**Giant-scale steering servo, 60 kg cm**

**Who it is for**
- Builders and owners of 1/5 scale petrol buggies. Smaller servos stall when the front tyres dig in.
- We sell it to car makers and as a spare, under their labels or ours.

**What it must do**
- Stall torque of 60 kg cm (5.9 N m) at 7.4 V, in bursts of half a second.
- Working torque of 2 N m throughout a run, in air up to 50 °C.
- Speed of 400°/s unloaded, or 60° in 0.15 s.
- At least 160° of controlled travel. It must hold stall torque at the ends with the linkage off.
- Lost motion at the output of no more than 1°.

**What it fits**
- Tray opening of 67 x 32 mm, with a lead notch 12 mm wide and 4 mm deep in one end. Fixing pattern of 75 x 18 mm for the usual 5.8 mm rubber mounts.
- Output axis on the centre line, 15 to 17 mm from the middle of the pattern, towards the lead.
- Standard 8 mm, 15-tooth output spline with an M3 screw. Supply an arm that takes the steering link at 33 mm (M4) or 26.5 mm (M3).
- Receiver: 1.0 to 2.0 ms pulse, three-way plug at 2.54 mm pitch, lead of at least 250 mm.
- Supply of 6.0 to 7.4 V, with no more than 9 A drawn.

**Limits**
- No more than 45 mm below the mounting face, and 75 mm high with arm and screw.
- No more than 220 g.
- Must keep out dust, mud and spray, and stand petrol and oil.

**Business**
- 20,000 a year.
- Works cost under €28, for a shop price near €90.
- We mould, machine, cut gears, press sheet and assemble electronics. Trade suppliers cover castings, powder metal, extrusions, rubber, springs, heat treatment, plating, motors and standard parts.

**Design reasoning**

**What 60 kg cm does to a 30 mm wide box**

The output has to give 5.9 N m. With the link at 33 mm, that is 5.9 / 0.033 = 180 N, pulling sideways on a shaft that stands out of the case. Three things follow: large forces in the last gears, a heavily loaded output bearing, and a motor that gets hot.

I start with the motor. Brushless would run cooler, but its motor and three-phase drive cost more, and the €28 limit led me to a brushed iron-core motor, 24.4 mm across and 27 mm long. Its heat overturns that choice, as the check shows, but the model and the sums here still have it. This motor turns at 20,000 rpm on 7.4 V and gives 34 mN m at 10 A. The supply allows 9 A, so the board chops at 8 A, which leaves 27 mN m. For 400°/s, or 67 rpm, I need about 298:1. Then 27 mN m x 298 x 0.73 = 5.9 N m, so the train must be at least 73 % efficient. I expect about 80 % from greased spur gears.

**Folding 298:1 into the tray opening**

Three stages would save a gear. The last wheel can't grow much beyond 25 mm, which holds that stage to about 3.4:1. The other two would then need 9.3:1 each, and a 112-tooth wheel is 34 mm across even at module 0.3. The opening is 32 mm. So there are four stages: 13:69, 12:55, 12:43 and 12:41, with modules rising from 0.3 to 0.6.

Giving each gear its own pin would put the motor 15.9 + 13.65 + 13.65 + 12.3 = 55.5 mm from the output. With half the motor and half the output gear added, that is 80 mm, against 67 mm of opening. I fold the train instead. The first and third gears share a centre pin, and the second runs on a pin almost above the motor. Output and motor are now 28.2 mm apart.

The second pin is only 1.35 mm off the motor's axis, so it can't reach down to the deck. It stands on a moulded hood over the motor pinion, and the second wheel is a cup that hangs over the hood. One side of the hood is flat and open, so the first wheel can reach the pinion and still be lowered straight down.

**Teeth, pins and bearings**

At stall the last mesh carries 5.9 / 0.0123 = 480 N. On teeth 6 mm wide at module 0.6, with a form factor of about 0.3, that is 480 / (6 x 0.6 x 0.3) = 440 MPa. Brass would yield, so the output gear, the third wheel and all three compound-gear pinions are case-hardened 16MnCr5. The first two wheels are more lightly loaded and are cut from quenched and tempered 42CrMo4, with no hardening afterwards. The motor pinion sees only 14 N and is brass.

The centre pin is 3 mm thick. Its lower end carries about 260 N, 9.6 mm from the last mesh: 260 x 9.6 / 2.65 = 940 MPa. That calls for a hardened bearing-steel pin. Its upper end carries about 390 N, which would be too much for nylon on a 3 mm width. A 7.6 mm brass bush spreads it to 22 MPa.

The output bearings sit 11.7 mm apart, and the link pulls 11.75 mm above the upper one. Of the arm's M4 and M3 link holes, the M3 one at 26.5 mm gives the harder pull: 5.9 / 0.0265 = 223 N. Link and tooth forces together then load the upper bearing with about 540 N at most and the lower with up to 640 N. A thin 8 x 12 mm bearing has less than half the static rating of an 8 x 16 x 4 mm one, which is rated at 710 N, so I take the larger. The lower bearing goes inside the output gear and stands on a spigot of the deck. Beneath the gear's teeth it wouldn't fit: the first wheel reaches under there and leaves only 3.5 mm.

**Case and heat**

Aluminium would carry heat away better. But the three nylon case parts weigh about 52 g, and at the same walls aluminium would double that and bring the servo to about 245 g. It would also need machining. Glass-filled nylon, moulded, keeps both mass and cost down, and at 20,000 a year the moulds pay. They ask for draft, mostly 0.5°, and walls of about 2 mm.

The price of that choice is heat. At 2 N m the motor takes 2.5 A, and 2.5² x 0.74 ohm = 4.6 W stays in a sealed plastic box. The board therefore allows more than 2.5 A for only 1 s. Cutting the drive when the motor is too hot would rob a fast buggy of its steering, so when a thermistor beside the motor reads 85 °C, the controller must lower the current in steps instead. The model doesn't have that yet and still cuts the drive; how far to lower the current is to be tested.

The case splits in three. Gears go in from above a deck, and motor, potentiometer and board from below. Four long screws run from the cover into the top case. Two short ones hold the top case to the middle by themselves, so the cover can come off without opening the gear room. Nitrile cords seal both joints, O-rings seal the shaft and the long screws, and a grommet seals the lead.

**Making the gears**

A hob can't run out beside a larger wheel, so each compound gear is made as wheel and pinion. The pinion's own teeth, turned down, key into a broached hole. The output gear combines teeth, spline, stop lug and sensor slot. Cutting all that from bar would take many set-ups, so it is metal injection moulded, then tapped, hardened, and ground on its journal and bearing seat.

**Knowing the angle, and stopping**

A magnetic sensor wouldn't wear, but a 5 k potentiometer is cheaper and covers 220°. It sits under the deck, and its slit shaft springs into a slot in the output gear without play. The lug meets two blocks in the top case at ±95°. At stall it presses with 565 N on 3.9 x 3.5 mm, or 41 MPa. The controller stops 5° short of each block.

**Wiring and assembly**

The motor's tags solder straight into the board, with an insulating film between can and board. Three thin wires with a keyed plug join the potentiometer, looped so that the board can hang out of the case while they are plugged in. The lead is about 300 mm of 20 AWG wire. No wire crosses a moving joint.

The lower bush and the second pin are pressed in first. Motor, potentiometer, grommet and board follow from below. With the case upright, the centre pin, gear 1, gear 2, output gear and gear 3 go down in that order, then gasket and top case. The cover closes the bottom. The arm, its screw and a link nut are packed loose, because the owner sets the arm's angle.

**Check against the brief**

- Stall torque: 5.9 N m at 73 % efficiency with the brushed motor; to be worked out again for the brushless one, and tested.
- Half-second bursts: to be tested; the controller is to allow 1 s.
- 2 N m throughout a run at 50 °C: missed. In still air the case's 140 cm² shed about 0.14 W/K, so 4.6 W bring its surface to 83 °C and the motor past 85 °C, where the controller as drawn cuts the drive. This is the weakest point of the plastic case. The motor must be brushless; its heat, and its cost against €28, have to be worked out.
- Speed: 20,000 / 298 = 67 rpm, or 403°/s, before friction, which takes more than the 0.7 % to spare: missed. The new motor must be wound for 21,000 rpm, or 423°/s before friction, and its stall torque worked out again. Whether the greased train then reaches 400°/s is to be tested.
- Travel: met by the stops, 190° apart against the 160° asked; the controller's program is to use 180° of it. Stall torque on the blocks, 41 MPa, is to be tested hot. They aren't meant for a run into them at full speed.
- Lost motion: estimated at 0.65°; to be tested. A moulded seat may lie 0.065 mm off, which alone can use up 0.047 mm of the 0.05 mm backlash. The moulds' gear centres need care.
- Tray: met. The body is 65.6 x 30.6 mm at its widest, the grommet's nose passes through the notch, the ears take 5.8 mm mounts on 75 x 18 mm, and the output is 15.9 mm from the middle.
- Spline, arm and link holes: met in size. The spline has 15 teeth, 7.9 mm over the tips for the nominal 8 mm, and an M3 thread; the arm has holes of 4.2 mm at 33 mm and 3.2 mm at 26.5 mm. At stall the arm's nylon teeth carry 5.9 / 0.0037 = 1,600 N on 15 x 0.5 x 5 mm, or 43 MPa: to be tested hot.
- Receiver pulse: to be tested, once the controller's program is written. Plug: met, three ways at 2.54 mm. Lead: met, about 300 mm against 250 mm.
- Supply: the board is meant for 6.0 to 7.4 V; to be tested. Current: limited to 8 A by the controller; to be tested, with the heating of the small plug contacts.
- Depth below the mounting face: met, 40.4 mm of the 45 mm allowed. Height with arm and screw: met, 66.8 mm of 75 mm.
- Mass: estimated at 195 g; to be weighed.
- Dust, mud, spray, petrol and oil: to be tested.
- Works cost: not costed. The moulded case and potentiometer serve it; the brushless motor works against it.

There is no slip clutch, so a blow on a front wheel goes through every gear. I left one out for size and cost, but the risk stays open: stripped teeth would also cost the buggy its steering. The instructions must call for a servo saver in its linkage, as is usual at 1/5 scale, that gives before the teeth do; the torque at which it must give has to be worked out.

**A hot motor and lost steering**

The servo isn't released until the brushless motor is worked out, the stepped current is tested with it, and the instructions on the servo saver are in the box.

design.py (build123d, millimetres) builds the pieces and their assembly, and ends with product, the parts list, where each made piece names the folder of its shop programs. Its other words: bodies: what moves as one, the first standing still; joins: how the copies of a body hold; joints: a tree, each at 0 in the pose drawn; stops: copies that meet at the end of a range; couples: gears, screws, belts and cables; cables: drawn only; order: each copy with the way it comes from, and how far; show: about six seconds of the product at work; beside: lies by the product; yearly: how many are made in a year; spec: the ratings, loads, sizes and flows of such a product; drives: what moves each axis; tolerances: datums, sizes and fits that matter, by piece. Part 1 of 2:

FILE: design.py
"""Giant-scale digital steering servo, 60 kg cm, with its horn, horn screw and nut."""
import math
from functools import cache

from build123d import *


# ---------------------------------------------------------------- case, outside
LENGTH, WIDTH, CORNER_R = 65, 30, 2
DRAFT = 0.5
SHUT_DRAFT = 3  # where the mould's halves close on each other
BOTTOM_SEAM, TOP_SEAM, SEAM_EDGE = 6.5, 39, 0.15
EAR_SPAN, EAR_Z, EAR_TOP, EAR_ROOT_R = 82, 40.4, 44.5, 1.2
MOUNT_X, MOUNT_Y, MOUNT_D, MOUNT_SLOT = 75, 18, 5.8, 4  # giant-scale servo tray, 75 x 18
GUSSET_T, GUSSET_TOP = 1.4, 48.5
SHOULDER_Z, PAD_Z = 49.5, 54.5
EDGE_R = 0.6
PAD_END_X, PAD_END_Y, PAD_FOOT_X = 25.8, 9.7, 30.6
FACET_START_X, FACET_END_Z = -7, 50.5
STEP_D, STEP_Z, BOSS_D, BOSS_Z = 25.4, 55.8, 17, 57.1
LABEL_X, LABEL_L, LABEL_W, LABEL_R, LABEL_T = 12.1, 23.8, 18.2, 1.5, 0.2
TOP_SCREW_X, TOP_SCREW_Y, TOP_SCREW_Z, TOP_POCKET_D = -7.7, 12.5, 52, 4.4

# ---------------------------------------------------------------- case, inside
WALL, FLOOR, TRAY_WALL = 1.9, 1.5, 3
RIM = 0.8  # the case parts seat on this rim and on the corner posts; the gasket's groove lies behind it
GASKET_W, GASKET_H, GASKET_EDGE, GASKET_INSET, GASKET_ROOM = 0.8, 1, 0.2, 1.4, 0.78  # squeezed by 22 %, it fills 80 % of its groove
TONGUE_H, REGISTER_PLAY, FREE_PLAY = 1.2, 0.04, 0.2  # the top case is set by its tongue's flanks and two spigots; the tongue's ends are free
LIP_T, LIP_H, LIP_PLAY = 0.8, 1.2, 0.15
DECK_LOW, DECK_TOP = 31.2, 33.6
CASE_SCREW_X, CASE_SCREW_Y, CASE_SCREW_Z, POST_R = 28, 10.5, 2.6, 2.8
CASE_SCREW_D, CASE_SCREW_L = 2.5, 45
TOP_SCREW_D, TOP_SCREW_L, TOP_POST_R = 2, 22, 1.95
SCREW_SEAL_CORD, SCREW_SEAL_DEPTH, SCREW_SEAL_ROOM = 0.5, 0.4, 0.6  # an O-ring under each long screw's head, squeezed by a fifth
POT_SCREW_D, POT_SCREW_L = 2.2, 6.5
PILOT = 0.8  # a thread-forming screw's hole, as a share of its diameter; glass-filled nylon takes a tenth of a millimetre more
CRADLE_Z, CRADLE_T, CRADLE_SIDE = 16, 1.7, 8
HOOD_D, HOOD_ROOF, HOOD_SHUT = 10, 37.6, 2.5
SPIGOT_FOOT_D, DECK_RIB_T, DECK_RIB_TOP = 11.5, 2, 38.3
BOARD_POST_XS, BOARD_POST_T, BOARD_POST_Y, PEG_Y, PEG_D = (-21, 21.6), 1.8, 9.4, 11.5, 1.2
LEAD_IN, INSIDE_R, BORE_EDGE = 0.3, 0.5, 0.2
SEAT_BAND = 0.13  # the moulded seats of pins, motor and bearings lie within a circle of this diameter round their places

# ---------------------------------------------------------------- gear train
# Each stage: module, teeth of pinion and wheel, their profile shifts. Together 298 : 1. Teeth and pins run in lithium grease.
STAGE_1 = dict(module=0.3, pinion=13, wheel=69, pinion_shift=0.4, wheel_shift=-0.4)
STAGE_2 = dict(module=0.4, pinion=12, wheel=55, pinion_shift=0.45, wheel_shift=0.21)
STAGE_3 = dict(module=0.5, pinion=12, wheel=43, pinion_shift=0.4, wheel_shift=-0.6)
STAGE_4 = dict(module=0.6, pinion=12, wheel=41, pinion_shift=0.4, wheel_shift=-0.4)
PRESSURE_ANGLE, TOOTH_EDGE = 20, 0.25
BACKLASH = 0.05  # in each mesh, half off each gear; with the play of the bores, the output has 0.65 degrees of lost motion
OUTPUT_X, CENTRE_X, MOTOR_X, SECOND_X = -15.9, 0, 12.3, 13.65
PIN_D, BUSH_BORE = 3, 3.01
BORE_1_D, BORE_2_D, BORE_3_D = 3.04, 3.035, 3.03  # the pinions' running bores as ground; pressing on the wheel closes each to about 3.02
CENTRE_PIN_L, SECOND_PIN_L, SECOND_PIN_Z = 21, 14, 39.1
BUSH_D, BUSH_L, BUSH_PROUD, LOW_BUSH_Z = 7.6, 3, 0.2, 32  # at stall the centre pin's upper bush bears on the nylon with 390 N, 22 MPa
PLASTIC_PRESS, STEEL_PRESS, BEARING_PRESS = 0.06, 0.03, 0.01  # interference on the diameter
FLOAT, FACE_GAP = 0.2, 0.6  # each gear can rise by FLOAT; gears that pass over each other lie FACE_GAP apart
THRUST = 0.1  # a pinion stands this far out of its wheel and takes the end thrust
MOTOR_PINION_Z, MOTOR_PINION_L = 34.2, 3
WHEEL_1_T, SPIGOT_1_D = 1.5, 5.2
WHEEL_2_T, CUP_D, CUP_BORE, CUP_FLOOR, CUP_ROOT_R, SPIGOT_2_D = 2.3, 15.5, 11.5, 2.8, 0.6, 6.3
WHEEL_3_T, SPIGOT_3_D, LAND_D, LAND_L = 3.4, 7.6, 8, 2
KEYS_3_D, KEYS_3_L = 7.35, 1.6  # the keyed end slides into the third wheel, ahead of the land
OUTPUT_T, SKIRT_D, SKIRT_H, HUB_D, SPLINE_TOP = 6, 20, 1.2, 9.2, 63
SPLINE_TEETH, SPLINE_D, SPLINE_ROOT_D = 15, 7.9, 6.9  # 8 mm, 15-tooth spline of 1/5 scale servos
HORN_THREAD, HORN_THREAD_L, HORN_HOLE_L = 3, 7, 10
TRAVEL, LUG_HALF, STOP_BLOCK_ANGLE = 95, 10, 25  # degrees
LUG_FROM_R, LUG_TO_R, LUG_H = 7.5, 12.4, 4  # at stall the lug bears on a stop block with 565 N, 41 MPa
BEARING_BORE, BEARING_D, BEARING_W, INNER_RING_D, OUTER_RING_BORE, HIGH_BEARING_Z = 8, 16, 4, 10.4, 13.7, 50.6  # open 688 bearing
SEAL_CORD, SEAL_GROOVE_D, SEAL_GROOVE_H = 1, 9.6, 1.3

# ---------------------------------------------------------------- electrics
MOTOR_D, MOTOR_L, MOTOR_SHAFT_D, MOTOR_BOSS_D, MOTOR_BOSS_H = 24.4, 27, 2, 6.4, 1.5
MOTOR_SCREW_Y, MOTOR_SCREW_D, MOTOR_SCREW_L, MOTOR_SCREW_Z = 8.5, 2.5, 4, 32.7
MOTOR_TAG_Y, MOTOR_TAG, MOTOR_TAG_SLOT = 9, (1.9, 0.5, 2.2), (2.7, 0.8)
INSULATOR_D, INSULATOR_T, INSULATOR_SLOT = 24, 0.25, (3, 1.5)
POT_D, POT_H, POT_LUG_Y, POT_LUG_T, POT_COLLAR_D, POT_COLLAR_H = 14, 5.7, 9.8, 1, 6, 1.2
POT_SHAFT_D, POT_FLATS, POT_SLOT_L, POT_TAG_X, POT_TAG_PITCH, POT_TAG_L = 4, 2.4, 3.5, -5.5, 2.5, 2.5
POT_SLIT_W, POT_SLIT_L, POT_GRIP = 0.8, 10, 0.06  # the shaft's two prongs spring this much together in the output gear, and leave no play
BOARD_Z, BOARD_T, BOARD_X0, BOARD_X1, BOARD_W, BOARD_HOLE = 2.5, 1, -29.4, 23.8, 24, 7.4
PEG_NOTCH_WS = (1.4, 2)  # the narrow pair sets the board along the case
CUSHION_L, CUSHION_W, CUSHION_R, CUSHION_T = 20, 4, 1, 1.5  # squeezed by a third, two of them hold the board against its posts
LEAD_PADS = {"ground": (-24.4, 3.6), "supply": (-24.4, 0), "signal": (-24.4, -3.6)}
LEAD_HOLE, WIRE_D, POT_WIRE_D = 1.2, 1.7, 0.8
SOCKET_AT, SOCKET, SENSOR_PLUG, SENSOR_PLUG_Z, SENSOR_PITCH = (-16.7, -9), (5, 2.9, 4.25), (4, 2, 5), 1.3, 1  # JST SH, 3 ways
SENSOR_LOOP_R, SENSOR_LOOP_Z = 7, 16.5
GROMMET_W, GROMMET_H, GROMMET_NECK, GROMMET_FLANGE, GROMMET_NOSE = 7.6, 4, 2, 1.1, 2.2
GROMMET_SQUEEZE = 0.5  # its notch is this much smaller: it seals, and grips the lead

# ---------------------------------------------------------------- horn, plug and the loose parts
HORN_HUB_D, HORN_HUB_TOP_D, HORN_H, HORN_SOCKET = 15.2, 11, 8, 5
HORN_REACH, HORN_TIP_D, HORN_WAIST_R = 33, 9.4, 85
HORN_T, HORN_EDGE_R, HORN_WEB_T, HORN_WEB_W, HORN_WEB_INSET, HORN_FLANK_R, HORN_PAD_L = 3.3, 0.5, 4, 5.6, 0.6, 20, 11
HORN_POCKET_X, HORN_POCKET_L, HORN_POCKET_W, HORN_POCKET_END_R, HORN_POCKET_DEPTH = 14.6, 13.6, 4, 1.2, 0.4
HORN_BLEND_AT, HORN_BLEND_R, HORN_BLEND_H = (4.8, 4.1), 3.8, 1.3
HORN_GRIP = 0.04  # the socket is this much smaller than the spline: a push fit
HORN_HOLES = {11: 2.3, 18.5: 2.3, 26.5: 3.2, HORN_REACH: 4.2}
HORN_SCREW_L, HORN_SCREW_SINK = 5, 1.6  # sunk so far, it engages one diameter
PLUG_L, PLUG_W, PLUG_T, PLUG_PITCH = 14, 7.9, 2.7, 2.54  # JR servo plug, for pins at 0.1 inch
PLUG_STEP_X, PLUG_NOTCH_X, PLUG_LATCH_TILT = 4, 7.7, 14
HORN_AT, HORN_TURN = (-83.9, 52.6), -74
NUT_AT, NUT_TURN, SCREW_AT = (-106, 39.3), -8, (-106.7, 19.6)
PLUG_AT, PLUG_TURN = (-39.9, 45.8), -99
# The middle of the flat lead: x, y, z and how far it has rolled from flat to on edge
LEAD_WAY = [(-42, -0.6, 5.6, 0), (-49, -1, 2.6, 0), (-60, -0.6, 1, 0), (-72, -0.8, 1, 0), (-84, -2, 1.2, 10), (-96, -5, 1.7, 30), (-106, -8.5, 2.1, 52),
            (-114, -12.3, 2.5, 72), (-120, -14, 2.6, 85), (-126, -12, 2.6, 90), (-132.4, -6.4, 2.6, 90), (-139.6, 1.6, 2.6, 90), (-143.5, 9.5, 2.6, 90),
            (-140, 21, 2.6, 90), (-136, 33, 2.6, 90), (-132.5, 48, 2.6, 90), (-131, 65, 2.6, 90), (-130, 75, 2.6, 90), (-126.5, 82, 2.6, 90),
            (-116.5, 88.3, 2.6, 90), (-104, 93, 2.6, 90), (-93.5, 89.5, 2.6, 90), (-82, 82, 2.6, 90), (-70, 76.3, 2.6, 90), (-56, 71, 2.6, 90),
            (-46, 66.8, 3, 90), (-40, 61, 3.4, 90), (-38.4, 54, 3.8, 90)]

# ---------------------------------------------------------------- worked out
SLOPE = math.tan(math.radians(DRAFT))
FLARE = (TOP_SEAM - BOTTOM_SEAM) * SLOPE
TOP_GROOVE_Z, COVER_GROOVE_Z = TOP_SEAM - TONGUE_H - GASKET_ROOM, BOTTOM_SEAM - GASKET_ROOM
ROOF_Z, BOARD_TOP, MOTOR_END = PAD_Z - WALL, BOARD_Z + BOARD_T, DECK_LOW - MOTOR_L
# The gears, each resting on what lies under it
GEAR_1_Z = LOW_BUSH_Z + BUSH_L
WHEEL_2_Z = GEAR_1_Z + THRUST + WHEEL_1_T + FACE_GAP
PINION_3_Z = WHEEL_2_Z + WHEEL_2_T + FACE_GAP
OUTPUT_Z, OUTPUT_TOP = PINION_3_Z - SKIRT_H, PINION_3_Z + OUTPUT_T
WHEEL_3_Z = OUTPUT_TOP + FACE_GAP
STACK_TOP = WHEEL_3_Z + WHEEL_3_T + THRUST
CUP_H = WHEEL_3_Z - FACE_GAP - WHEEL_2_Z
CUP_DEPTH = CUP_H - CUP_FLOOR
HOOD_TOP = WHEEL_2_Z + CUP_DEPTH - THRUST
PINION_1_L, PINION_2_L, PINION_3_L = PINION_3_Z - GEAR_1_Z, STACK_TOP - HOOD_TOP, STACK_TOP - PINION_3_Z
HIGH_BUSH_Z, STOP_Z = STACK_TOP + FLOAT, OUTPUT_TOP + FLOAT + 0.3
BEARING_MOUTH, SEAL_Z = HIGH_BEARING_Z + 0.1, HIGH_BEARING_Z + BEARING_W + 0.25
JOURNAL_D = BEARING_BORE - 0.01
SPIGOT_TOP = OUTPUT_Z + BEARING_W - 0.1
HOOD_BORE, HOOD_FOOT = MOTOR_BOSS_D + 0.06, DECK_LOW + MOTOR_BOSS_H + 0.2
CASE_SEAL_Z = CASE_SCREW_Z + SCREW_SEAL_DEPTH
LEAD_Z = BOTTOM_SEAM + GROMMET_H / 2
END_WALL_X = -LENGTH / 2 - FLARE
CORNERS = [(i * CASE_SCREW_X, j * CASE_SCREW_Y) for i in (-1, 1) for j in (-1, 1)]
TOP_SCREWS = [(TOP_SCREW_X, j * TOP_SCREW_Y) for j in (-1, 1)]
MOTOR_SCREWS = [(MOTOR_X, j * MOTOR_SCREW_Y) for j in (-1, 1)]
MOTOR_TAGS = [(0, j * MOTOR_TAG_Y) for j in (-1, 1)]
POT_SCREWS = [(OUTPUT_X, j * POT_LUG_Y) for j in (-1, 1)]
PEGS = [(x, j * PEG_Y) for x in BOARD_POST_XS for j in (-1, 1)]
ON_FLOOR = (Align.CENTER, Align.CENTER, Align.MIN)
CUT = Mode.SUBTRACT


# ================================================================ helpers
def up(z):
    return Plane.XY.offset(z)


def down(z):
    return Plane((0, 0, z), x_dir=(1, 0, 0), z_dir=(0, 0, -1))


def polar(radius, degrees):
    return radius * math.cos(math.radians(degrees)), radius * math.sin(math.radians(degrees))


def cone(d0, z0, d1, z1, mode=Mode.ADD):
    """A cone or cylinder about the current locations, d0 across at z0 and d1 at z1."""
    (z0, d0), (z1, d1) = sorted([(z0, d0), (z1, d1)])
    with Locations((0, 0, z0)):
        if abs(d0 - d1) < 1e-9:
            Cylinder(d0 / 2, z1 - z0, align=ON_FLOOR, mode=mode)
        else:
            Cone(d0 / 2, d1 / 2, z1 - z0, align=ON_FLOOR, mode=mode)


def rod(d, z0, z1, mode=Mode.ADD):
    cone(d, z0, d, z1, mode)


def peg(d, z0, z1, mode=Mode.ADD, angle=DRAFT):
    """A moulded boss or cored hole, d across at z0 and narrowing toward z1."""
    cone(d, z0, d - 2 * abs(z1 - z0) * math.tan(math.radians(angle)), z1, mode)


def seat(d, mouth, floor, lead=LEAD_IN):
    """A straight bore with a lead-in at its mouth."""
    rod(d, mouth, floor, CUT)
    cone(d + 2 * lead, mouth, d, mouth + math.copysign(lead, floor - mouth), CUT)


def drafted(outline, z0, z1, mode=Mode.ADD, angle=DRAFT, end_r=0.0):
    """An outline, true at z0, drawn out to z1 and narrowing by the draft; end_r rounds the edges at z1."""
    with BuildPart() as prism:
        extrude(up(z0) * outline, amount=abs(z1 - z0), dir=(0, 0, z1 - z0))
        draft(prism.faces().filter_by(Plane.XY, reverse=True), up(z0) if z1 > z0 else down(z0), angle)
        if end_r:
            fillet(prism.edges().group_by(Axis.Z)[-1 if z1 > z0 else 0], end_r)
    add(prism.part, mode=mode)


def plan(inset):
    """The outline of the case at the top seam, moved inward."""
    with BuildSketch() as outline:
        RectangleRounded(LENGTH - 2 * inset, WIDTH - 2 * inset, max(CORNER_R - inset, 0.8))
    return outline.sketch


def top_posts(r):
    """The plan of the two posts round the top screws, which run into the side walls."""
    with BuildSketch() as outline:
        with Locations(*[(x, y + math.copysign(WALL, y)) for x, y in TOP_SCREWS]):
            SlotCenterToCenter(2 * WALL, 2 * r, rotation=90)
    return outline.sketch


def room(inset, post_r, top_post_r=0.0):
    """The plan of a room, less the four corner posts and any posts of the top screws."""
    with BuildSketch() as outline:
        Rectangle(LENGTH - 2 * inset, WIDTH - 2 * inset)
        with Locations(*[(x + math.copysign(WALL, x), y + math.copysign(WALL, y)) for x, y in CORNERS]):
            RectangleRounded(2 * (post_r + WALL), 2 * (post_r + WALL), post_r, mode=CUT)
        if top_post_r:
            add(top_posts(top_post_r), mode=CUT)
        fillet([v for v in outline.vertices() if min(LENGTH / 2 - abs(v.X), WIDTH / 2 - abs(v.Y)) < inset + 1e-6], INSIDE_R + 0.2)
    return outline.sketch


def band(outer, inner, top_post_r=0.0):
    """A closed strip along the case's walls, between two insets (at the ends, at the sides); it widens round any posts of the top screws."""
    with BuildSketch() as inside:
        RectangleRounded(LENGTH - 2 * inner[0], WIDTH - 2 * inner[1], 0.8)
        if top_post_r:
            add(top_posts(top_post_r), mode=CUT)
            fillet([v for v in inside.vertices() if abs(v.X - TOP_SCREW_X) < 2 * top_post_r and abs(abs(v.Y) - WIDTH / 2 + inner[1]) < 1e-6], 0.3)
    with BuildSketch() as strip:
        RectangleRounded(LENGTH - 2 * outer[0], WIDTH - 2 * outer[1], CORNER_R - outer[1])
        add(inside.sketch, mode=CUT)
    return strip.sketch


def sector(r0, r1, a0, a1):
    """Part of a ring, between two radii and two angles."""
    with BuildSketch() as outline:
        with BuildLine():
            for r in (r0, r1):
                CenterArc((0, 0), r, a0, a1 - a0)
            for a in (a0, a1):
                Line(polar(r0, a), polar(r1, a))
        make_face()
    return outline.sketch


def turned(*points):
    """The half section of a turned piece, from (radius, z) points."""
    with BuildSketch() as section:
        Polygon(*points, align=None)
    return Plane.XZ * section.sketch


def tip_d(stage, which):
    return stage["module"] * (stage[which] + 2 + 2 * stage[which + "_shift"])


def root_d(stage, which):
    return stage["module"] * (stage[which] - 2.5 + 2 * stage[which + "_shift"])


def half_tooth(stage, which, radius):
    """Half the angle that an involute tooth spans at that radius."""
    module, teeth, angle = stage["module"], stage[which], math.radians(PRESSURE_ANGLE)
    thickness = module * (math.pi / 2 + 2 * stage[which + "_shift"] * math.tan(angle)) - BACKLASH / 2
    roll = math.acos(min(module * teeth / 2 * math.cos(angle) / radius, 1))
    return math.degrees(thickness / (module * teeth) + math.tan(angle) - angle - math.tan(roll) + roll)


def ring_of(tooth, teeth):
    """The face inside one tooth's edges, repeated all round."""
    return Face(Wire([edge.rotate(Axis.Z, k * 360 / teeth) for k in range(teeth) for edge in tooth.edges()]))


def gear_outline(stage, which):
    """An involute spur gear with a tooth on +x."""
    root, tip, pitch = root_d(stage, which) / 2, tip_d(stage, which) / 2, 360 / stage[which]
    flank = [(r, half_tooth(stage, which, r)) for r in (root + (tip - root) * k / 6 for k in range(7))]
    rising, falling = [polar(r, -a) for r, a in flank], [polar(r, a) for r, a in reversed(flank)]
    with BuildLine() as tooth:
        Spline(*rising)
        ThreePointArc(rising[-1], (tip, 0), falling[0])
        Spline(*falling)
        ThreePointArc(falling[-1], polar(root, pitch / 2), polar(root, pitch - flank[0][1]))
    return ring_of(tooth, stage[which])


def toothed(teeth, inner_r, inner_half, outer_r, outer_half):
    """Straight-flanked teeth between two circles, one on +x; the halves are angles."""
    with BuildLine() as tooth:
        Line(polar(inner_r, -inner_half), polar(outer_r, -outer_half))
        ThreePointArc(polar(outer_r, -outer_half), (outer_r, 0), polar(outer_r, outer_half))
        Line(polar(outer_r, outer_half), polar(inner_r, inner_half))
        ThreePointArc(polar(inner_r, inner_half), polar(inner_r, 180 / teeth), polar(inner_r, 360 / teeth - inner_half))
    return ring_of(tooth, teeth)


def keyed_hole(stage, spigot_d):
    """A wheel's hole for its pinion's turned-down teeth."""
    inner, outer = root_d(stage, "pinion") / 2 + 0.3 * stage["module"], (spigot_d - STEEL_PRESS) / 2
    return stage["pinion"], inner, half_tooth(stage, "pinion", inner) + 0.8, outer, half_tooth(stage, "pinion", outer) + 0.8


def spline_outline(play=0.0):
    return toothed(SPLINE_TEETH, (SPLINE_ROOT_D + play) / 2, 9.5, (SPLINE_D + play) / 2, 3)


def meshed(turn, teeth, mate_teeth, toward):
    """How far the mate stands turned, so that it meshes with a gear that stands at turn."""
    return toward + 180 - (180 - teeth * (toward - turn)) / mate_teeth


def facet_plane(side, below=0.0):
    """One of the two long facets beside the label pad; its normal points out of the case."""
    a, b, c = (Vector(x, side * y, z) for x, y, z in ((FACET_START_X, WIDTH / 2, PAD_Z), (PAD_END_X, PAD_END_Y, PAD_Z), (PAD_FOOT_X, WIDTH / 2, FACET_END_Z)))
    return Plane(a, z_dir=(b - a).cross(c - a) * side).offset(-below)


def gear_dome(inset):
    """The raised part of the top case: round about the output, faceted and sloping over the motor."""
    slope = Plane((PAD_END_X, 0, PAD_Z), z_dir=(PAD_Z - SHOULDER_Z, 0, PAD_FOOT_X - PAD_END_X))
    with BuildPart() as dome:
        with BuildSketch(up(EAR_Z)):
            with Locations((OUTPUT_X, 0)):
                Circle(WIDTH / 2 - inset)
                Rectangle(PAD_FOOT_X + EDGE_R - inset - OUTPUT_X, WIDTH - 2 * inset, align=(Align.MIN, Align.CENTER))
        extrude(amount=PAD_Z - inset - EAR_Z, taper=DRAFT)
        for plane in (slope.offset(-inset), facet_plane(1, inset), facet_plane(-1, inset)):
            split(bisect_by=plane, keep=Keep.BOTTOM)
    return dome.part


# ================================================================ case
@cache
def make_top_case():
    half, tip = LENGTH / 2, EAR_SPAN / 2
    lean = (SHOULDER_Z - EAR_TOP) * math.tan(math.radians(2 * DRAFT))
    dome, inner_dome = gear_dome(0), gear_dome(WALL)
    with BuildPart() as envelope:
        with BuildSketch(up(EAR_Z)):
            RectangleRounded(EAR_SPAN, WIDTH, CORNER_R)
        extrude(amount=PAD_Z - EAR_Z, taper=DRAFT)
    with BuildPart() as cove:
        foot = WIDTH / 2 - (SHOULDER_Z - EAR_Z) * SLOPE
        with BuildSketch(Plane.XZ.shift_origin((OUTPUT_X, 0, 0))):
            with BuildLine():
                Polyline((foot - 0.1, SHOULDER_Z + 0.9), (foot - 1, SHOULDER_Z + 0.9), (foot - 1, SHOULDER_Z - 1), (foot + 0.8, SHOULDER_Z - 1), (foot + 0.8, SHOULDER_Z - 0.05))
                RadiusArc((foot + 0.8, SHOULDER_Z - 0.05), (foot - 0.1, SHOULDER_Z + 0.9), 1.3)
            make_face()
        revolve(axis=Axis((OUTPUT_X, 0, 0), (0, 0, 1)))
        add(envelope.part, mode=Mode.INTERSECT)
    with BuildPart() as gear_room:
        extrude(up(TOP_SEAM) * plan(WALL), amount=EAR_Z - TOP_SEAM)
        drafted(plan(WALL), EAR_Z, SHOULDER_Z - WALL, end_r=INSIDE_R)
        add(inner_dome)
        drafted(room(1, POST_R, TOP_POST_R), TOP_SEAM, PAD_Z, Mode.INTERSECT)
        for under_pocket in top_posts(TOP_POCKET_D / 2 + 1.2).faces():
            drafted(under_pocket, PAD_Z, TOP_SCREW_Z - 1.4, CUT)
        # Two stop blocks are left standing between roof, wall and screw post
        face = 180 - TRAVEL - LUG_HALF
        for start in (face - STOP_BLOCK_ANGLE, -face):
            drafted(Pos(OUTPUT_X, 0) * sector(BEARING_D / 2 + 0.5, WIDTH / 2, start, start + STOP_BLOCK_ANGLE), STOP_Z, PAD_Z, CUT, angle=-DRAFT)
    with BuildPart() as tongue:
        # It presses the gasket; round each top screw it widens into a spigot
        extrude(up(TOP_SEAM) * band((RIM + FREE_PLAY, RIM + FREE_PLAY / 2), (WALL, WALL), TOP_POST_R), amount=-TONGUE_H)
        chamfer(tongue.edges().group_by(Axis.Z)[0], SEAM_EDGE)
    with BuildPart() as case:
        # Ears and shoulders
        with BuildSketch(Plane.XZ) as side:
            right = [(tip + 1, EAR_Z), (tip + 1, EAR_TOP), (half, EAR_TOP), (half - lean, SHOULDER_Z)]
            Polygon(*right, *[(-x, z) for x, z in reversed(right)], align=None)
            fillet([v for v in side.vertices() if abs(abs(v.X) - half) < 1e-6], EAR_ROOT_R)
            fillet(side.vertices().group_by(Axis.Y)[-1], EDGE_R + 0.2)
        extrude(amount=WIDTH, both=True)
        add(envelope.part, mode=Mode.INTERSECT)
        fillet([e for e in case.edges() if e.bounding_box().min.Z > EAR_TOP - 0.01 and (abs(e.center().Y) > 1 or abs(e.center().X) > tip - 1)], EDGE_R)
        extrude(up(TOP_SEAM) * plan(0), amount=EAR_Z - TOP_SEAM)
        add(dome)
        add(cove.part)
        # Pockets for the top screws, open to the sides
        extrude(down(PAD_Z) * top_posts(TOP_POCKET_D / 2 + 0.05), amount=PAD_Z - TOP_SCREW_Z, taper=2 * DRAFT, mode=CUT)
        brow = [e for e in case.edges().group_by(Axis.Z)[-1] if e.bounding_box().min.X < OUTPUT_X + 0.01]
        fillet(brow, EDGE_R - 0.2)
        # Stepped boss, label recess, gussets and mounting slots
        with Locations((OUTPUT_X, 0)):
            peg(STEP_D, PAD_Z, STEP_Z, angle=SHUT_DRAFT)
        fillet(case.edges().group_by(Axis.Z)[-1], 0.3)
        with Locations((OUTPUT_X, 0)):
            peg(BOSS_D, STEP_Z, BOSS_Z, angle=SHUT_DRAFT)
        fillet(case.edges().group_by(Axis.Z)[-1], 0.3)
        with BuildSketch(up(PAD_Z)):
            with Locations((LABEL_X, 0)):
                RectangleRounded(LABEL_L + 0.4, LABEL_W + 0.4, LABEL_R + 0.2)
        extrude(amount=-LABEL_T, mode=CUT)
        for way in (-1, 1):
            with BuildPart(mode=Mode.PRIVATE) as gusset:
                with BuildSketch(up(EAR_TOP)):
                    with Locations((way * (half + tip - 1) / 2, 0)):
                        Rectangle(tip - half + 0.4, GUSSET_T)
                extrude(amount=GUSSET_TOP - EAR_TOP + 1, taper=2 * DRAFT)
                split(bisect_by=Plane((way * half, 0, GUSSET_TOP), z_dir=(way * (GUSSET_TOP - EAR_TOP), 0, tip - half - EDGE_R)), keep=Keep.BOTTOM)
            add(gusset.part)
        with BuildSketch(down(EAR_TOP + EAR_ROOT_R)):
            with GridLocations(MOUNT_X, MOUNT_Y, 2, 2):
                Circle(MOUNT_D / 2 + 0.04)
            with GridLocations(EAR_SPAN, MOUNT_Y, 2, 2):
                Rectangle(EAR_SPAN - MOUNT_X, MOUNT_SLOT + 0.08)
        extrude(amount=EAR_TOP + EAR_ROOT_R - EAR_Z, taper=DRAFT, mode=CUT)
        # Gear room, tongue and bosses
        add(gear_room.part, mode=CUT)
        add(tongue.part)
        with Locations((OUTPUT_X, 0)):
            peg(BEARING_D + 2 * WALL + 1, ROOF_Z + 0.2, BEARING_MOUTH, angle=SHUT_DRAFT)
        with Locations((CENTRE_X, 0), (SECOND_X, 0)):
            peg(BUSH_D + 2 * WALL + 0.6, ROOF_Z + 0.2, HIGH_BUSH_Z + BUSH_PROUD, angle=SHUT_DRAFT)
        # Seats and screw holes
        with Locations((OUTPUT_X, 0)):
            seat(BEARING_D - PLASTIC_PRESS, BEARING_MOUTH, HIGH_BEARING_Z + BEARING_W)  # press fit for a 688 bearing
            rod(INNER_RING_D + 1.2, BEARING_MOUTH, SEAL_Z, CUT)
            seat(SEAL_GROOVE_D, SEAL_Z, SEAL_Z + SEAL_GROOVE_H, 0.15)
            rod(BEARING_BORE + 0.3, SEAL_Z, BOSS_Z, CUT)
        with Locations((CENTRE_X, 0), (SECOND_X, 0)):
            seat(BUSH_D - PLASTIC_PRESS, HIGH_BUSH_Z + BUSH_PROUD, HIGH_BUSH_Z + BUSH_L)
        with Locations(*CORNERS):
            peg(PILOT * CASE_SCREW_D + 0.18, TOP_SEAM, CASE_SCREW_Z + CASE_SCREW_L + 0.7, CUT)
            cone(CASE_SCREW_D + 0.2, TOP_SEAM, PILOT * CASE_SCREW_D + 0.1, TOP_SEAM + LEAD_IN, CUT)
        with Locations(*TOP_SCREWS):
            peg(TOP_SCREW_D + 0.45, TOP_SCREW_Z, TOP_SEAM - TONGUE_H, CUT)
    return case.part


@cache
def make_middle_case():
    bush_top = GEAR_1_Z - BUSH_PROUD
    past_gear_1 = tip_d(STAGE_1, "wheel") / 2 + 0.25
    with BuildPart() as hood:
        # It covers the motor pinion and carries the second pin; its flat side lets gear 1 come straight down
        with Locations((SECOND_X, 0)):
            peg(HOOD_D, DECK_TOP, HOOD_TOP, angle=2 * DRAFT)
        split(bisect_by=Plane((CENTRE_X + past_gear_1, 0, HOOD_ROOF), z_dir=(1, 0, -SLOPE)), keep=Keep.TOP)
    with BuildPart() as spigot:
        # It carries the lower bearing on a push fit, braced by three ribs; its foot is cut back beside gear 1
        with Locations((OUTPUT_X, 0)):
            peg(SPIGOT_FOOT_D, DECK_TOP, OUTPUT_Z - 0.4)
        with Locations((CENTRE_X, 0)):
            peg(2 * past_gear_1, OUTPUT_Z, DECK_TOP, CUT)
        with Locations((OUTPUT_X, 0)):
            peg(INNER_RING_D - 0.3, OUTPUT_Z - 0.4, OUTPUT_Z)
            rod(BEARING_BORE - 0.02, OUTPUT_Z, SPIGOT_TOP)
        chamfer(spigot.edges().group_by(Axis.Z)[-1], LEAD_IN)
        with BuildSketch(up(DECK_TOP - INSIDE_R)):
            with Locations((OUTPUT_X, 0)):
                Rectangle(DECK_RIB_T, WIDTH - 2 * TRAY_WALL + 1)
                Rectangle(LENGTH / 2 + OUTPUT_X - TRAY_WALL + 0.5, DECK_RIB_T, align=(Align.MAX, Align.CENTER))
        extrude(amount=DECK_RIB_TOP - DECK_TOP + INSIDE_R, taper=DRAFT)
    with BuildPart() as cradle:
        # A curved wall and two ribs round the motor
        with Locations((MOTOR_X, 0)):
            peg(MOTOR_D + 2 * CRADLE_T + 0.2, DECK_LOW, CRADLE_Z)
        split(bisect_by=Plane.YZ.offset(MOTOR_X - CRADLE_SIDE), keep=Keep.BOTTOM)
        with BuildSketch(mode=Mode.PRIVATE) as rib:
            with Locations((MOTOR_X - CRADLE_SIDE, 0)):
                Rectangle(CRADLE_T, WIDTH - WALL)
        drafted(rib.sketch, DECK_LOW, CRADLE_Z)
    with BuildPart() as board_posts:
        # Four ribs that the board seats on; they stand off the wall where the cover's lip comes, and each ends in a peg
        above_lip, inside_lip = BOTTOM_SEAM + LIP_H + 0.3, WIDTH / 2 + FLARE - WALL - LIP_PLAY - LIP_T - 0.2
        with BuildSketch(down(DECK_LOW)):
            with Locations(*[(x, math.copysign(BOARD_POST_Y + WIDTH / 2 - WALL / 2, y) / 2) for x, y in PEGS]):
                Rectangle(BOARD_POST_T, WIDTH / 2 - WALL / 2 - BOARD_POST_Y)
        extrude(amount=DECK_LOW - BOARD_TOP, taper=DRAFT)
        with BuildSketch(up(above_lip)):
            Rectangle(LENGTH, WIDTH)
            Rectangle(LENGTH, 2 * inside_lip, mode=CUT)
        extrude(amount=-above_lip, mode=CUT)
        with Locations(*PEGS):
            rod(PEG_D, BOARD_TOP, BOARD_Z + 0.2)
            cone(PEG_D, BOARD_Z + 0.2, PEG_D - 0.4, BOARD_Z - 0.2)
    with BuildPart() as case:
        drafted(plan(-FLARE), BOTTOM_SEAM, TOP_SEAM)
        chamfer(case.edges().group_by(Axis.Z)[-1], SEAM_EDGE)
        # Groove for gasket and tongue, and the gear tray
        groove = band((RIM, RIM), (WALL + FREE_PLAY, WALL + REGISTER_PLAY), TOP_POST_R + REGISTER_PLAY)
        extrude(up(TOP_GROOVE_Z) * groove, amount=TOP_SEAM - TOP_GROOVE_Z, mode=CUT)
        chamfer(next(f for f in case.faces().group_by(Axis.Z)[-1] if not f.inner_wires()).edges(), SEAM_EDGE)
        drafted(room(TRAY_WALL, POST_R, TOP_POST_R + TRAY_WALL - WALL), TOP_SEAM, DECK_TOP, CUT, end_r=INSIDE_R)
        add(hood.part)
        add(spigot.part)
        with Locations((CENTRE_X, 0)):
            peg(BUSH_D + 2 * WALL + 0.6, DECK_TOP, bush_top, angle=10)
            seat(BUSH_D - PLASTIC_PRESS, bush_top, LOW_BUSH_Z)
        # Lower room, motor cradle and board posts
        drafted(room(WALL - FLARE, POST_R), BOTTOM_SEAM, DECK_LOW, CUT, end_r=INSIDE_R)
        add(cradle.part)
        with Locations((MOTOR_X, 0)):
            mouth = MOTOR_D + 0.2 + 2 * (DECK_LOW - CRADLE_Z) * SLOPE
            peg(mouth, CRADLE_Z, DECK_LOW, CUT)
            cone(mouth + 2 * LEAD_IN, CRADLE_Z, mouth - 0.1, CRADLE_Z + LEAD_IN, CUT)
            seat(HOOD_BORE, DECK_LOW, HOOD_FOOT)
            peg(HOOD_BORE, HOOD_FOOT, HOOD_ROOF, CUT, angle=HOOD_SHUT)
        add(board_posts.part)
        with Locations((SECOND_X, 0)):
            seat(PIN_D - STEEL_PRESS, HOOD_TOP, SECOND_PIN_Z)  # the pin is shut in between this floor and the top case
        with Locations(*MOTOR_SCREWS):
            rod(MOTOR_SCREW_D + 0.4, DECK_LOW, DECK_TOP, CUT)
            rod(2 * MOTOR_SCREW_D + 0.5, MOTOR_SCREW_Z, DECK_TOP, CUT)
        # Potentiometer seat and bosses
        lug_z = DECK_LOW - POT_H + POT_LUG_T
        with BuildSketch(down(DECK_LOW)):
            with Locations(*[(x, y + math.copysign(1.2, y)) for x, y in POT_SCREWS]):
                RectangleRounded(2 * POT_SCREW_D + 0.6, 7.2, POT_SCREW_D)
        extrude(amount=DECK_LOW - lug_z, taper=DRAFT)
        with Locations(*POT_SCREWS):
            seat(PILOT * POT_SCREW_D + 0.1, lug_z, DECK_LOW - POT_H + POT_SCREW_L + 0.6)
        with Locations((OUTPUT_X, 0)):
            seat(POT_COLLAR_D + 0.1, DECK_LOW, DECK_LOW + POT_COLLAR_H + 0.2)
            peg(POT_SHAFT_D + 0.5, DECK_LOW, OUTPUT_Z + BEARING_W, CUT)
        # Screw holes and the notch for the grommet
        with Locations(*CORNERS):
            peg(CASE_SCREW_D + 0.8, BOTTOM_SEAM, DECK_LOW, CUT)
            peg(CASE_SCREW_D + 0.5, TOP_SEAM, DECK_LOW, CUT)
        with Locations(*TOP_SCREWS):
            peg(2 * TOP_SCREW_D + 0.2, DECK_LOW, TOP_SCREW_Z - TOP_SCREW_L - WALL, angle=2 * DRAFT)
            peg(PILOT * TOP_SCREW_D + 0.17, TOP_GROOVE_Z, TOP_SCREW_Z - TOP_SCREW_L - 0.7, CUT)
            cone(TOP_SCREW_D + 0.05, TOP_GROOVE_Z, PILOT * TOP_SCREW_D, TOP_GROOVE_Z - LEAD_IN, CUT)
        extrude(Plane.YZ.offset(END_WALL_X - 1) * grommet_neck(-GROMMET_SQUEEZE), amount=WALL + 2, mode=CUT)
    return case.part


def grommet_neck(more=0.0):
    """The grommet's section in the end wall, in y and z."""
    with BuildSketch() as section:
        with Locations((0, BOTTOM_SEAM)):
            Trapezoid(GROMMET_W + 0.6 + 2 * more, GROMMET_H + more, 90 - 4, align=(Align.CENTER, Align.MIN))
        fillet(section.vertices().group_by(Axis.Y)[-1], 0.8 + more / 2)
    return section.sketch


@cache
def make_bottom_cover():
    lip_inset, lip_top = WALL + LIP_PLAY - FLARE, BOTTOM_SEAM + LIP_H
    with BuildPart() as cover:
        drafted(plan(-FLARE), BOTTOM_SEAM - SEAM_EDGE, 0, angle=3 * DRAFT)
        fillet(cover.edges().group_by(Axis.Z)[0], EDGE_R)
        drafted(plan(-FLARE), BOTTOM_SEAM - SEAM_EDGE, BOTTOM_SEAM, angle=45)
        # Lip, gasket groove, room and screw bosses
        extrude(up(BOTTOM_SEAM) * room(lip_inset, POST_R + LIP_PLAY), amount=LIP_H)
        chamfer(cover.edges().group_by(Axis.Z)[-1], LEAD_IN)
        extrude(up(COVER_GROOVE_Z) * band((RIM - FLARE,) * 2, (lip_inset,) * 2), amount=GASKET_ROOM, mode=CUT)
        drafted(room(lip_inset + LIP_T, POST_R + LIP_PLAY + LIP_T), lip_top, FLOOR, CUT, end_r=INSIDE_R)
        with Locations(*CORNERS):
            peg(2 * CASE_SCREW_D + 0.2, 0, CASE_SCREW_Z, CUT, angle=2 * DRAFT)
            peg(CASE_SCREW_D + 0.25, BOTTOM_SEAM, CASE_SEAL_Z, CUT)
            rod(CASE_SCREW_D + 2 * SCREW_SEAL_ROOM, CASE_SCREW_Z, CASE_SEAL_Z, CUT)
        # The lip is lowered under the grommet
        with BuildSketch(Plane.YZ.offset(END_WALL_X)):
            with Locations((0, lip_top)):
                Trapezoid(GROMMET_W + 2 * GROMMET_FLANGE + 1.2, LIP_H, 90 - 5, rotation=180, align=(Align.CENTER, Align.MIN))
        extrude(amount=2 * WALL, mode=CUT)
    return cover.part


def gasket(inset, eye_r=0.0):
    """A cord of eight-sided section along the case's walls, with any eyes for the top screws."""
    with BuildPart() as cord:
        with BuildSketch():
            add(band((inset - GASKET_W / 2,) * 2, (inset + GASKET_W / 2,) * 2, eye_r))
        extrude(amount=GASKET_H / 2, both=True)
        chamfer(cord.edges().group_by(Axis.Z)[0] + cord.edges().group_by(Axis.Z)[-1], GASKET_EDGE)
        if eye_r:
            with Locations(*TOP_SCREWS):
                rod(TOP_SCREW_D + 0.1, -GASKET_H, GASKET_H, CUT)
    return cord.part


@cache
def make_case_gasket():
    # It lies under the top case's tongue; its eyes seal round the top screws
    return gasket(GASKET_INSET, TOP_POST_R - 0.15)


@cache
def make_cover_gasket():
    return gasket(GASKET_INSET - FLARE)


@cache
def make_board_cushion():
    # Self-adhesive foam, drawn before it is squeezed
    with BuildPart() as cushion:
        with BuildSketch():
            RectangleRounded(CUSHION_W, CUSHION_L, CUSHION_R)
        extrude(amount=CUSHION_T)
    return cushion.part


@cache
def make_motor_insulator():
    # Self-adhesive film between the motor's can and the board
    with BuildPart() as film:
        with BuildSketch():
            Circle(INSULATOR_D / 2)
            Circle(BOARD_HOLE / 2, mode=CUT)
            with Locations(*MOTOR_TAGS):
                SlotOverall(*INSULATOR_SLOT, mode=CUT)
        extrude(amount=INSULATOR_T)
    return film.part


def grommet_slot():
    """The way of the flat lead through the grommet, in y and z."""
    with BuildSketch() as section:
        with GridLocations(WIRE_D, 0, 3, 1):
            Circle(WIRE_D / 2 + 0.02)
        Rectangle(2 * WIRE_D, WIRE_D / 2)  # the webs between its wires
    return section.sketch


@cache
def make_grommet():
    # Its origin is the outside of the end wall, level with the lead
    lowered = Pos(0, -LEAD_Z)
    with BuildPart() as grommet:
        extrude(Plane.YZ * (lowered * grommet_neck()), amount=GROMMET_NECK)
        extrude(Plane.YZ.offset(GROMMET_NECK) * (lowered * grommet_neck(GROMMET_FLANGE)), amount=GROMMET_FLANGE)
        extrude(Plane.YZ * (lowered * grommet_neck(GROMMET_FLANGE / 2)), amount=-GROMMET_NOSE)
        fillet(grommet.faces().sort_by(Axis.X)[0].edges(), 0.5)
        extrude(Plane.YZ * grommet_slot(), amount=2 * WALL, both=True, mode=CUT)
    return grommet.part


@cache
def make_label():
    with BuildPart() as label:
        with BuildSketch():
            RectangleRounded(LABEL_L, LABEL_W, LABEL_R)
        extrude(amount=LABEL_T)
    return label.part


# ================================================================ gear train
def pinion(stage, length, bore, free_end, *spigots):
    """A pinion whose teeth are chamfered at the height free_end; over each spigot (diameter, from, to) they are turned down to enter a wheel."""
    tip, way = tip_d(stage, "pinion") / 2, -1 if free_end else 1
    with BuildPart() as part:
        extrude(gear_outline(stage, "pinion"), amount=length)
        revolve(turned((tip - TOOTH_EDGE, free_end), (tip + 1, free_end), (tip + 1, free_end + way * (TOOTH_EDGE + 1))), Axis.Z, mode=CUT)
        for d, z0, z1 in spigots:
            with BuildSketch(up(z0)):
                Circle(2 * tip)
                Circle(d / 2, mode=CUT)
            extrude(amount=z1 - z0, mode=CUT)
        rod(bore, 0, length, CUT)
        cone(bore + 2 * BORE_EDGE, 0, bore, BORE_EDGE, CUT)
        cone(bore + 2 * BORE_EDGE, length, bore, length - BORE_EDGE, CUT)
    return part.part


def keyed_cut(hole, mouth, z1):
    """A keyed hole, with a lead-in at its mouth."""
    _, inner, _, outer, _ = hole
    extrude(up(min(mouth, z1)) * toothed(*hole), amount=abs(z1 - mouth), mode=CUT)
    cone(2 * outer + 0.4, mouth, 2 * inner - 0.4, mouth + math.copysign(outer - inner + 0.4, z1 - mouth), CUT)


@cache
def make_motor_pinion():
    return pinion(STAGE_1, MOTOR_PINION_L, MOTOR_SHAFT_D, MOTOR_PINION_L)


@cache
def make_first_wheel():
    with BuildPart() as wheel:
        extrude(gear_outline(STAGE_1, "wheel"), amount=WHEEL_1_T)
        keyed_cut(keyed_hole(STAGE_2, SPIGOT_1_D), WHEEL_1_T, 0)
    return wheel.part


@cache
def make_first_pinion():
    return pinion(STAGE_2, PINION_1_L, BORE_1_D, PINION_1_L, (SPIGOT_1_D, 0, WHEEL_1_T + THRUST))


@cache
def make_second_wheel():
    # A cup that hangs over the hood
    with BuildPart() as wheel:
        extrude(gear_outline(STAGE_2, "wheel"), amount=WHEEL_2_T)
        rod(CUP_D, WHEEL_2_T, CUP_H)
        fillet([e for e in wheel.edges().filter_by(GeomType.CIRCLE).group_by(Axis.Z)[1] if abs(e.radius - CUP_D / 2) < 1e-6], CUP_ROOT_R)
        chamfer(wheel.edges().group_by(Axis.Z)[-1], 0.5)
        seat(CUP_BORE, 0, CUP_DEPTH)
        fillet([e for e in wheel.edges() if abs(e.center().Z - CUP_DEPTH) < 1e-6 and e.geom_type == GeomType.CIRCLE], CUP_ROOT_R)
        keyed_cut(keyed_hole(STAGE_3, SPIGOT_2_D), CUP_H, CUP_DEPTH)
    return wheel.part


@cache
def make_second_pinion():
    return pinion(STAGE_3, PINION_2_L, BORE_2_D, PINION_2_L, (SPIGOT_2_D, 0, CUP_FLOOR + THRUST))


@cache
def make_third_wheel():
    # Hardened: it presses on the pinion by a ground land, and its keys carry the torque.
    with BuildPart() as wheel:
        extrude(gear_outline(STAGE_3, "wheel"), amount=WHEEL_3_T)
        seat(LAND_D, 0, LAND_L)
        extrude(toothed(*keyed_hole(STAGE_4, SPIGOT_3_D)), amount=WHEEL_3_T, mode=CUT)
    return wheel.part


@cache
def make_third_pinion():
    shoulder = PINION_3_L - WHEEL_3_T - THRUST
    return pinion(STAGE_4, PINION_3_L, BORE_3_D, 0, (LAND_D + STEEL_PRESS, shoulder, PINION_3_L), (KEYS_3_D, PINION_3_L - KEYS_3_L, PINION_3_L))


TEETH_TOP, HUB_TOP = SKIRT_H + OUTPUT_T, HIGH_BEARING_Z - FLOAT - OUTPUT_Z
SPLINE_Z, SHAFT_TOP = BOSS_Z + 0.1 - OUTPUT_Z, SPLINE_TOP - OUTPUT_Z
RELIEF_Z = BEARING_W + 0.4


@cache
def make_output_gear():
    with BuildPart() as spline:
        extrude(up(SPLINE_Z) * spline_outline(), amount=SHAFT_TOP - SPLINE_Z)
        revolve(turned((0, SPLINE_Z), (SPLINE_D, SPLINE_Z), (SPLINE_D, SHAFT_TOP - LEAD_IN - SPLINE_D / 2), (SPLINE_D / 2 - LEAD_IN, SHAFT_TOP), (0, SHAFT_TOP)), Axis.Z, mode=Mode.INTERSECT)
    with BuildPart() as gear:
        extrude(up(SKIRT_H) * gear_outline(STAGE_4, "wheel"), amount=OUTPUT_T)
        peg(SKIRT_D, SKIRT_H, 0, angle=SHUT_DRAFT)
        peg(HUB_D, TEETH_TOP, HUB_TOP)
        rod(JOURNAL_D, HUB_TOP, SPLINE_Z - LEAD_IN)  # g5, a slip fit in a 688 bearing
        cone(JOURNAL_D, SPLINE_Z - LEAD_IN, SPLINE_D, SPLINE_Z)
        add(spline.part)
        # The stop lug stands on teeth that never mesh, and fills their gaps
        lug = sector(LUG_FROM_R, LUG_TO_R, 180 - LUG_HALF, 180 + LUG_HALF)
        extrude(up(SKIRT_H) * lug, amount=OUTPUT_T)
        drafted(lug, TEETH_TOP, TEETH_TOP + LUG_H)
        # Seat of the lower bearing, and the slot for the potentiometer with its lead-in
        seat(BEARING_D - BEARING_PRESS, 0, BEARING_W)
        peg(OUTER_RING_BORE, BEARING_W, RELIEF_Z, CUT, angle=10)
        with BuildSketch(mode=Mode.PRIVATE) as slot:
            RectangleRounded(POT_SHAFT_D + 0.4, POT_FLATS - POT_GRIP, 0.3)
        extrude(up(RELIEF_Z) * slot.sketch, amount=POT_SLOT_L, mode=CUT)
        drafted(slot.sketch, RELIEF_Z + LEAD_IN, RELIEF_Z, CUT, angle=-45)
        # M3 for the horn screw
        rod(HORN_THREAD, SHAFT_TOP - HORN_THREAD_L, SHAFT_TOP, CUT)
        rod(HORN_THREAD - 0.5, SHAFT_TOP - HORN_HOLE_L, SHAFT_TOP, CUT)
        cone(HORN_THREAD - 0.5, SHAFT_TOP - HORN_HOLE_L, 0.15, SHAFT_TOP - HORN_HOLE_L - 0.7, CUT)
        cone(HORN_THREAD + 1.2, SHAFT_TOP, HORN_THREAD, SHAFT_TOP - 0.6, CUT)
    return gear.part


@cache
def make_pin_bush():
    # Its outside has a straight knurl that bites into the nylon; it is drawn plain
    with BuildPart() as bush:
        rod(BUSH_D, 0, BUSH_L)
        rod(BUSH_BORE, 0, BUSH_L, CUT)
        chamfer(bush.edges().filter_by(GeomType.CIRCLE), BORE_EDGE)
    return bush.part

# ================================================================ horn
@cache
def make_horn():
    # It is drawn socket up: z = 0 is the face that the screw enters.
    hub, tip, far = HORN_HUB_D / 2, HORN_TIP_D / 2, HORN_WAIST_R
    x = ((far + hub) ** 2 - (far + tip) ** 2 + HORN_REACH**2) / (2 * HORN_REACH)
    centre, end = Vector(x, math.sqrt((far + hub) ** 2 - x**2)), Vector(HORN_REACH, 0)
    on_hub, on_tip = centre.normalized() * hub, end + (centre - end).normalized() * tip
    with BuildSketch() as outline:
        with BuildLine():
            ThreePointArc(on_hub, (-hub, 0), (on_hub.X, -on_hub.Y))
            ThreePointArc(on_tip, (HORN_REACH + tip, 0), (on_tip.X, -on_tip.Y))
            for j in (-1, 1):
                ThreePointArc((on_hub.X, j * on_hub.Y), (x, j * (centre.Y - far)), (on_tip.X, j * on_tip.Y))
        make_face()
    with BuildPart() as horn:
        drafted(outline.sketch, 0, HORN_T, angle=2 * DRAFT, end_r=HORN_EDGE_R)
        # Raised web, hollowed at the flanks and round the tip, with its long pocket
        with BuildSketch(up(HORN_T)) as web:
            add(offset(outline.sketch, -HORN_WEB_INSET, mode=Mode.PRIVATE))
            with Locations(*[(HORN_REACH / 2, j * (HORN_FLANK_R + HORN_WEB_W / 2)) for j in (-1, 1)]):
                Circle(HORN_FLANK_R, mode=CUT)
            with Locations((HORN_REACH, 0)):
                SlotOverall(2 * HORN_PAD_L, HORN_TIP_D + 0.6, mode=CUT)
        extrude(amount=HORN_WEB_T - HORN_T)
        # On each side of the pocket the web swells up into the hub
        with BuildPart():
            ball_r = (HORN_BLEND_R**2 + HORN_BLEND_H**2) / (2 * HORN_BLEND_H)
            with Locations(*[(HORN_BLEND_AT[0], j * HORN_BLEND_AT[1], HORN_WEB_T + HORN_BLEND_H - ball_r) for j in (-1, 1)]):
                Sphere(ball_r, rotation=(90, 0, 90))
            extrude(offset(web.sketch, -0.1, mode=Mode.PRIVATE), amount=HORN_H, mode=Mode.INTERSECT)
        with BuildSketch(up(HORN_WEB_T).shift_origin((HORN_POCKET_X, 0, HORN_WEB_T))):
            r, straight = HORN_POCKET_END_R, HORN_POCKET_L / 2 - HORN_POCKET_END_R
            with BuildLine():
                for j in (-1, 1):
                    ThreePointArc((j * straight, r), (j * (straight + r), 0), (j * straight, -r))
                    ThreePointArc((-straight, j * r), (0, j * HORN_POCKET_W / 2), (straight, j * r))
            make_face()
        extrude(amount=-HORN_POCKET_DEPTH, mode=CUT)
        # Conical hub with the spline socket
        cone(HORN_HUB_D - 2 * HORN_WEB_INSET, HORN_WEB_T, HORN_HUB_TOP_D, HORN_H)
        fillet(horn.edges().group_by(Axis.Z)[-1], HORN_EDGE_R)
        extrude(up(HORN_H - HORN_SOCKET) * spline_outline(-HORN_GRIP), amount=HORN_SOCKET, mode=CUT)
        cone(SPLINE_ROOT_D + 0.7, HORN_H, SPLINE_ROOT_D - 0.1, HORN_H - 0.4, CUT)
        rod(HORN_THREAD + 0.4, 0, HORN_H, CUT)
        peg(2 * HORN_THREAD + 0.4, 0, HORN_SCREW_SINK, CUT, angle=SHUT_DRAFT)  # for the screw's head
        for at, d in HORN_HOLES.items():
            with Locations((at, 0)):
                peg(d + 0.07, HORN_WEB_T, 0, CUT)
    return horn.part


# ================================================================ board
@cache
def make_control_board():
    with BuildPart() as board:
        with BuildSketch():
            Polygon(*BOARD_OUTLINE, align=None)
            for x, width in zip(BOARD_POST_XS, PEG_NOTCH_WS):
                with Locations(*[(x, j * (PEG_NOTCH_Y + WALL)) for j in (-1, 1)]):
                    SlotOverall(2 * WALL, width, rotation=90, mode=CUT)
            with Locations((MOTOR_X, 0)):
                Circle(BOARD_HOLE / 2, mode=CUT)
                with Locations(*MOTOR_TAGS):
                    SlotOverall(*MOTOR_TAG_SLOT, mode=CUT)
            with Locations(*LEAD_PADS.values()):
                Circle(LEAD_HOLE / 2, mode=CUT)
        extrude(amount=BOARD_T)
    return board.part


NOTCH_X, NOTCH_Y, PEG_NOTCH_Y = -CASE_SCREW_X + POST_R + 1.3, CASE_SCREW_Y - POST_R - 1.3, PEG_Y - PEG_NOTCH_WS[0] / 2
BOARD_HALF = [(BOARD_X1, BOARD_W / 2), (NOTCH_X, BOARD_W / 2), (NOTCH_X, NOTCH_Y + 2), (NOTCH_X - 2, NOTCH_Y), (BOARD_X0, NOTCH_Y)]
BOARD_OUTLINE = BOARD_HALF + [(x, -y) for x, y in reversed(BOARD_HALF)]


# ================================================================ bought parts
@cache
def make_motor_stator():
    # Can, magnets and end cap with two tags; the face is at z = 0
    with BuildPart() as can:
        rod(MOTOR_D, -MOTOR_L, 0)
        fillet(can.edges().group_by(Axis.Z)[-1], 0.6)
        rod(MOTOR_BOSS_D, -MOTOR_L - MOTOR_BOSS_H, MOTOR_BOSS_H)
        rod(MOTOR_D - 1.6, -MOTOR_L + 2, -2.5, CUT)
        with BuildSketch(up(-20)):
            Circle(MOTOR_D / 2 - 0.5)
            Circle(8.7, mode=CUT)
            Rectangle(6, MOTOR_D, mode=CUT)
        extrude(amount=16)
        rod(MOTOR_SHAFT_D + 0.04, -MOTOR_L - MOTOR_BOSS_H, MOTOR_BOSS_H, CUT)
        with Locations((0, MOTOR_SCREW_Y), (0, -MOTOR_SCREW_Y)):
            rod(MOTOR_SCREW_D, -2.5, 0, CUT)
        with Locations(*[(*at, -MOTOR_L - MOTOR_TAG[2] / 2) for at in MOTOR_TAGS]):
            Box(*MOTOR_TAG)
    return can.part


@cache
def make_motor_rotor():
    # Shaft, three-pole armature and commutator
    # The shaft's knurled end is drawn as a plain step
    knurl_z = MOTOR_PINION_Z - DECK_LOW
    with BuildPart() as rotor:
        rod(MOTOR_SHAFT_D, -MOTOR_L - 1, knurl_z)
        rod(MOTOR_SHAFT_D + STEEL_PRESS, knurl_z, knurl_z + MOTOR_PINION_L)
        chamfer(rotor.edges().group_by(Axis.Z)[-1], 0.2)
        with BuildSketch(up(-19)):
            Circle(8.4)
            with PolarLocations(7, 3):
                Rectangle(6, 1.6, mode=CUT)
        extrude(amount=14)
        rod(13, -20.5, -3.5)
        rod(4.5, -MOTOR_L + 2.1, -2.6)
    return rotor.part


@cache
def make_potentiometer_body():
    # z = 0 is the underside of the deck
    with BuildPart() as body:
        rod(POT_D, -POT_H, -0.3)
        rod(POT_COLLAR_D, -0.3, POT_COLLAR_H)
        with BuildSketch(up(-POT_H)):
            SlotCenterToCenter(2 * POT_LUG_Y, 4.8, rotation=90)
            with Locations((0, POT_LUG_Y), (0, -POT_LUG_Y)):
                Circle(POT_SCREW_D / 2 + 0.15, mode=CUT)
        extrude(amount=POT_LUG_T)
        rod(POT_D - 3, -POT_H + 1.5, -1.5, CUT)
        rod(POT_SHAFT_D + 0.06, -2, POT_COLLAR_H, CUT)
        with Locations(*[(POT_TAG_X, j * POT_TAG_PITCH, -POT_H - POT_TAG_L / 2) for j in (-1, 0, 1)]):
            Box(0.4, 1.2, POT_TAG_L)
    return body.part


@cache
def make_potentiometer_shaft():
    # Flatted and slit shaft on its wiper disc
    top = OUTPUT_Z + RELIEF_Z + POT_SLOT_L - 0.5 - DECK_LOW
    with BuildPart() as shaft:
        rod(POT_D - 4, -POT_H + 1.55, -1.55)
        rod(POT_SHAFT_D, -1.55, top)
        with Locations(*[(0, j * (POT_FLATS / 2 + 1), top - POT_SLIT_L) for j in (-1, 1)]):
            Box(POT_SHAFT_D, 2, POT_SLIT_L, align=ON_FLOOR, mode=CUT)
        chamfer(shaft.edges().group_by(Axis.Z)[-1], LEAD_IN)
        with Locations((0, 0, top - POT_SLIT_L)):
            Box(2 * POT_SHAFT_D, POT_SLIT_W, POT_SLIT_L, align=ON_FLOOR, mode=CUT)
    return shaft.part


def sensor_plug_body(play=0.0):
    """The sensor plug's outline, with the two ribs that key it."""
    width, depth, _ = SENSOR_PLUG
    with BuildSketch() as outline:
        Rectangle(width + play, depth + play)
        with Locations(*[(i * (width / 2 - 0.4), depth / 2) for i in (-1, 1)]):
            Rectangle(0.5 + play, 0.5 + play)
    return up(SENSOR_PLUG_Z) * outline.sketch


@cache
def make_sensor_socket():
    # JST BM03B-SRSS-TB; z = 0 is the board's top. Its pins are left out
    with BuildPart() as socket:
        Box(*SOCKET, align=ON_FLOOR)
        extrude(sensor_plug_body(0.04), amount=SOCKET[2], mode=CUT)
    return socket.part


@cache
def make_sensor_plug():
    # JST SHR-03V-S, with the socket's origin
    top = SENSOR_PLUG_Z + SENSOR_PLUG[2]
    with BuildPart() as plug:
        extrude(sensor_plug_body(), amount=SENSOR_PLUG[2])
        with Locations((0, 0, top - 1)):
            Box(*SOCKET[:2], 1, align=ON_FLOOR)
        with GridLocations(SENSOR_PITCH, 0, 3, 1):
            rod(POT_WIRE_D, top - 1, top, CUT)
    return plug.part
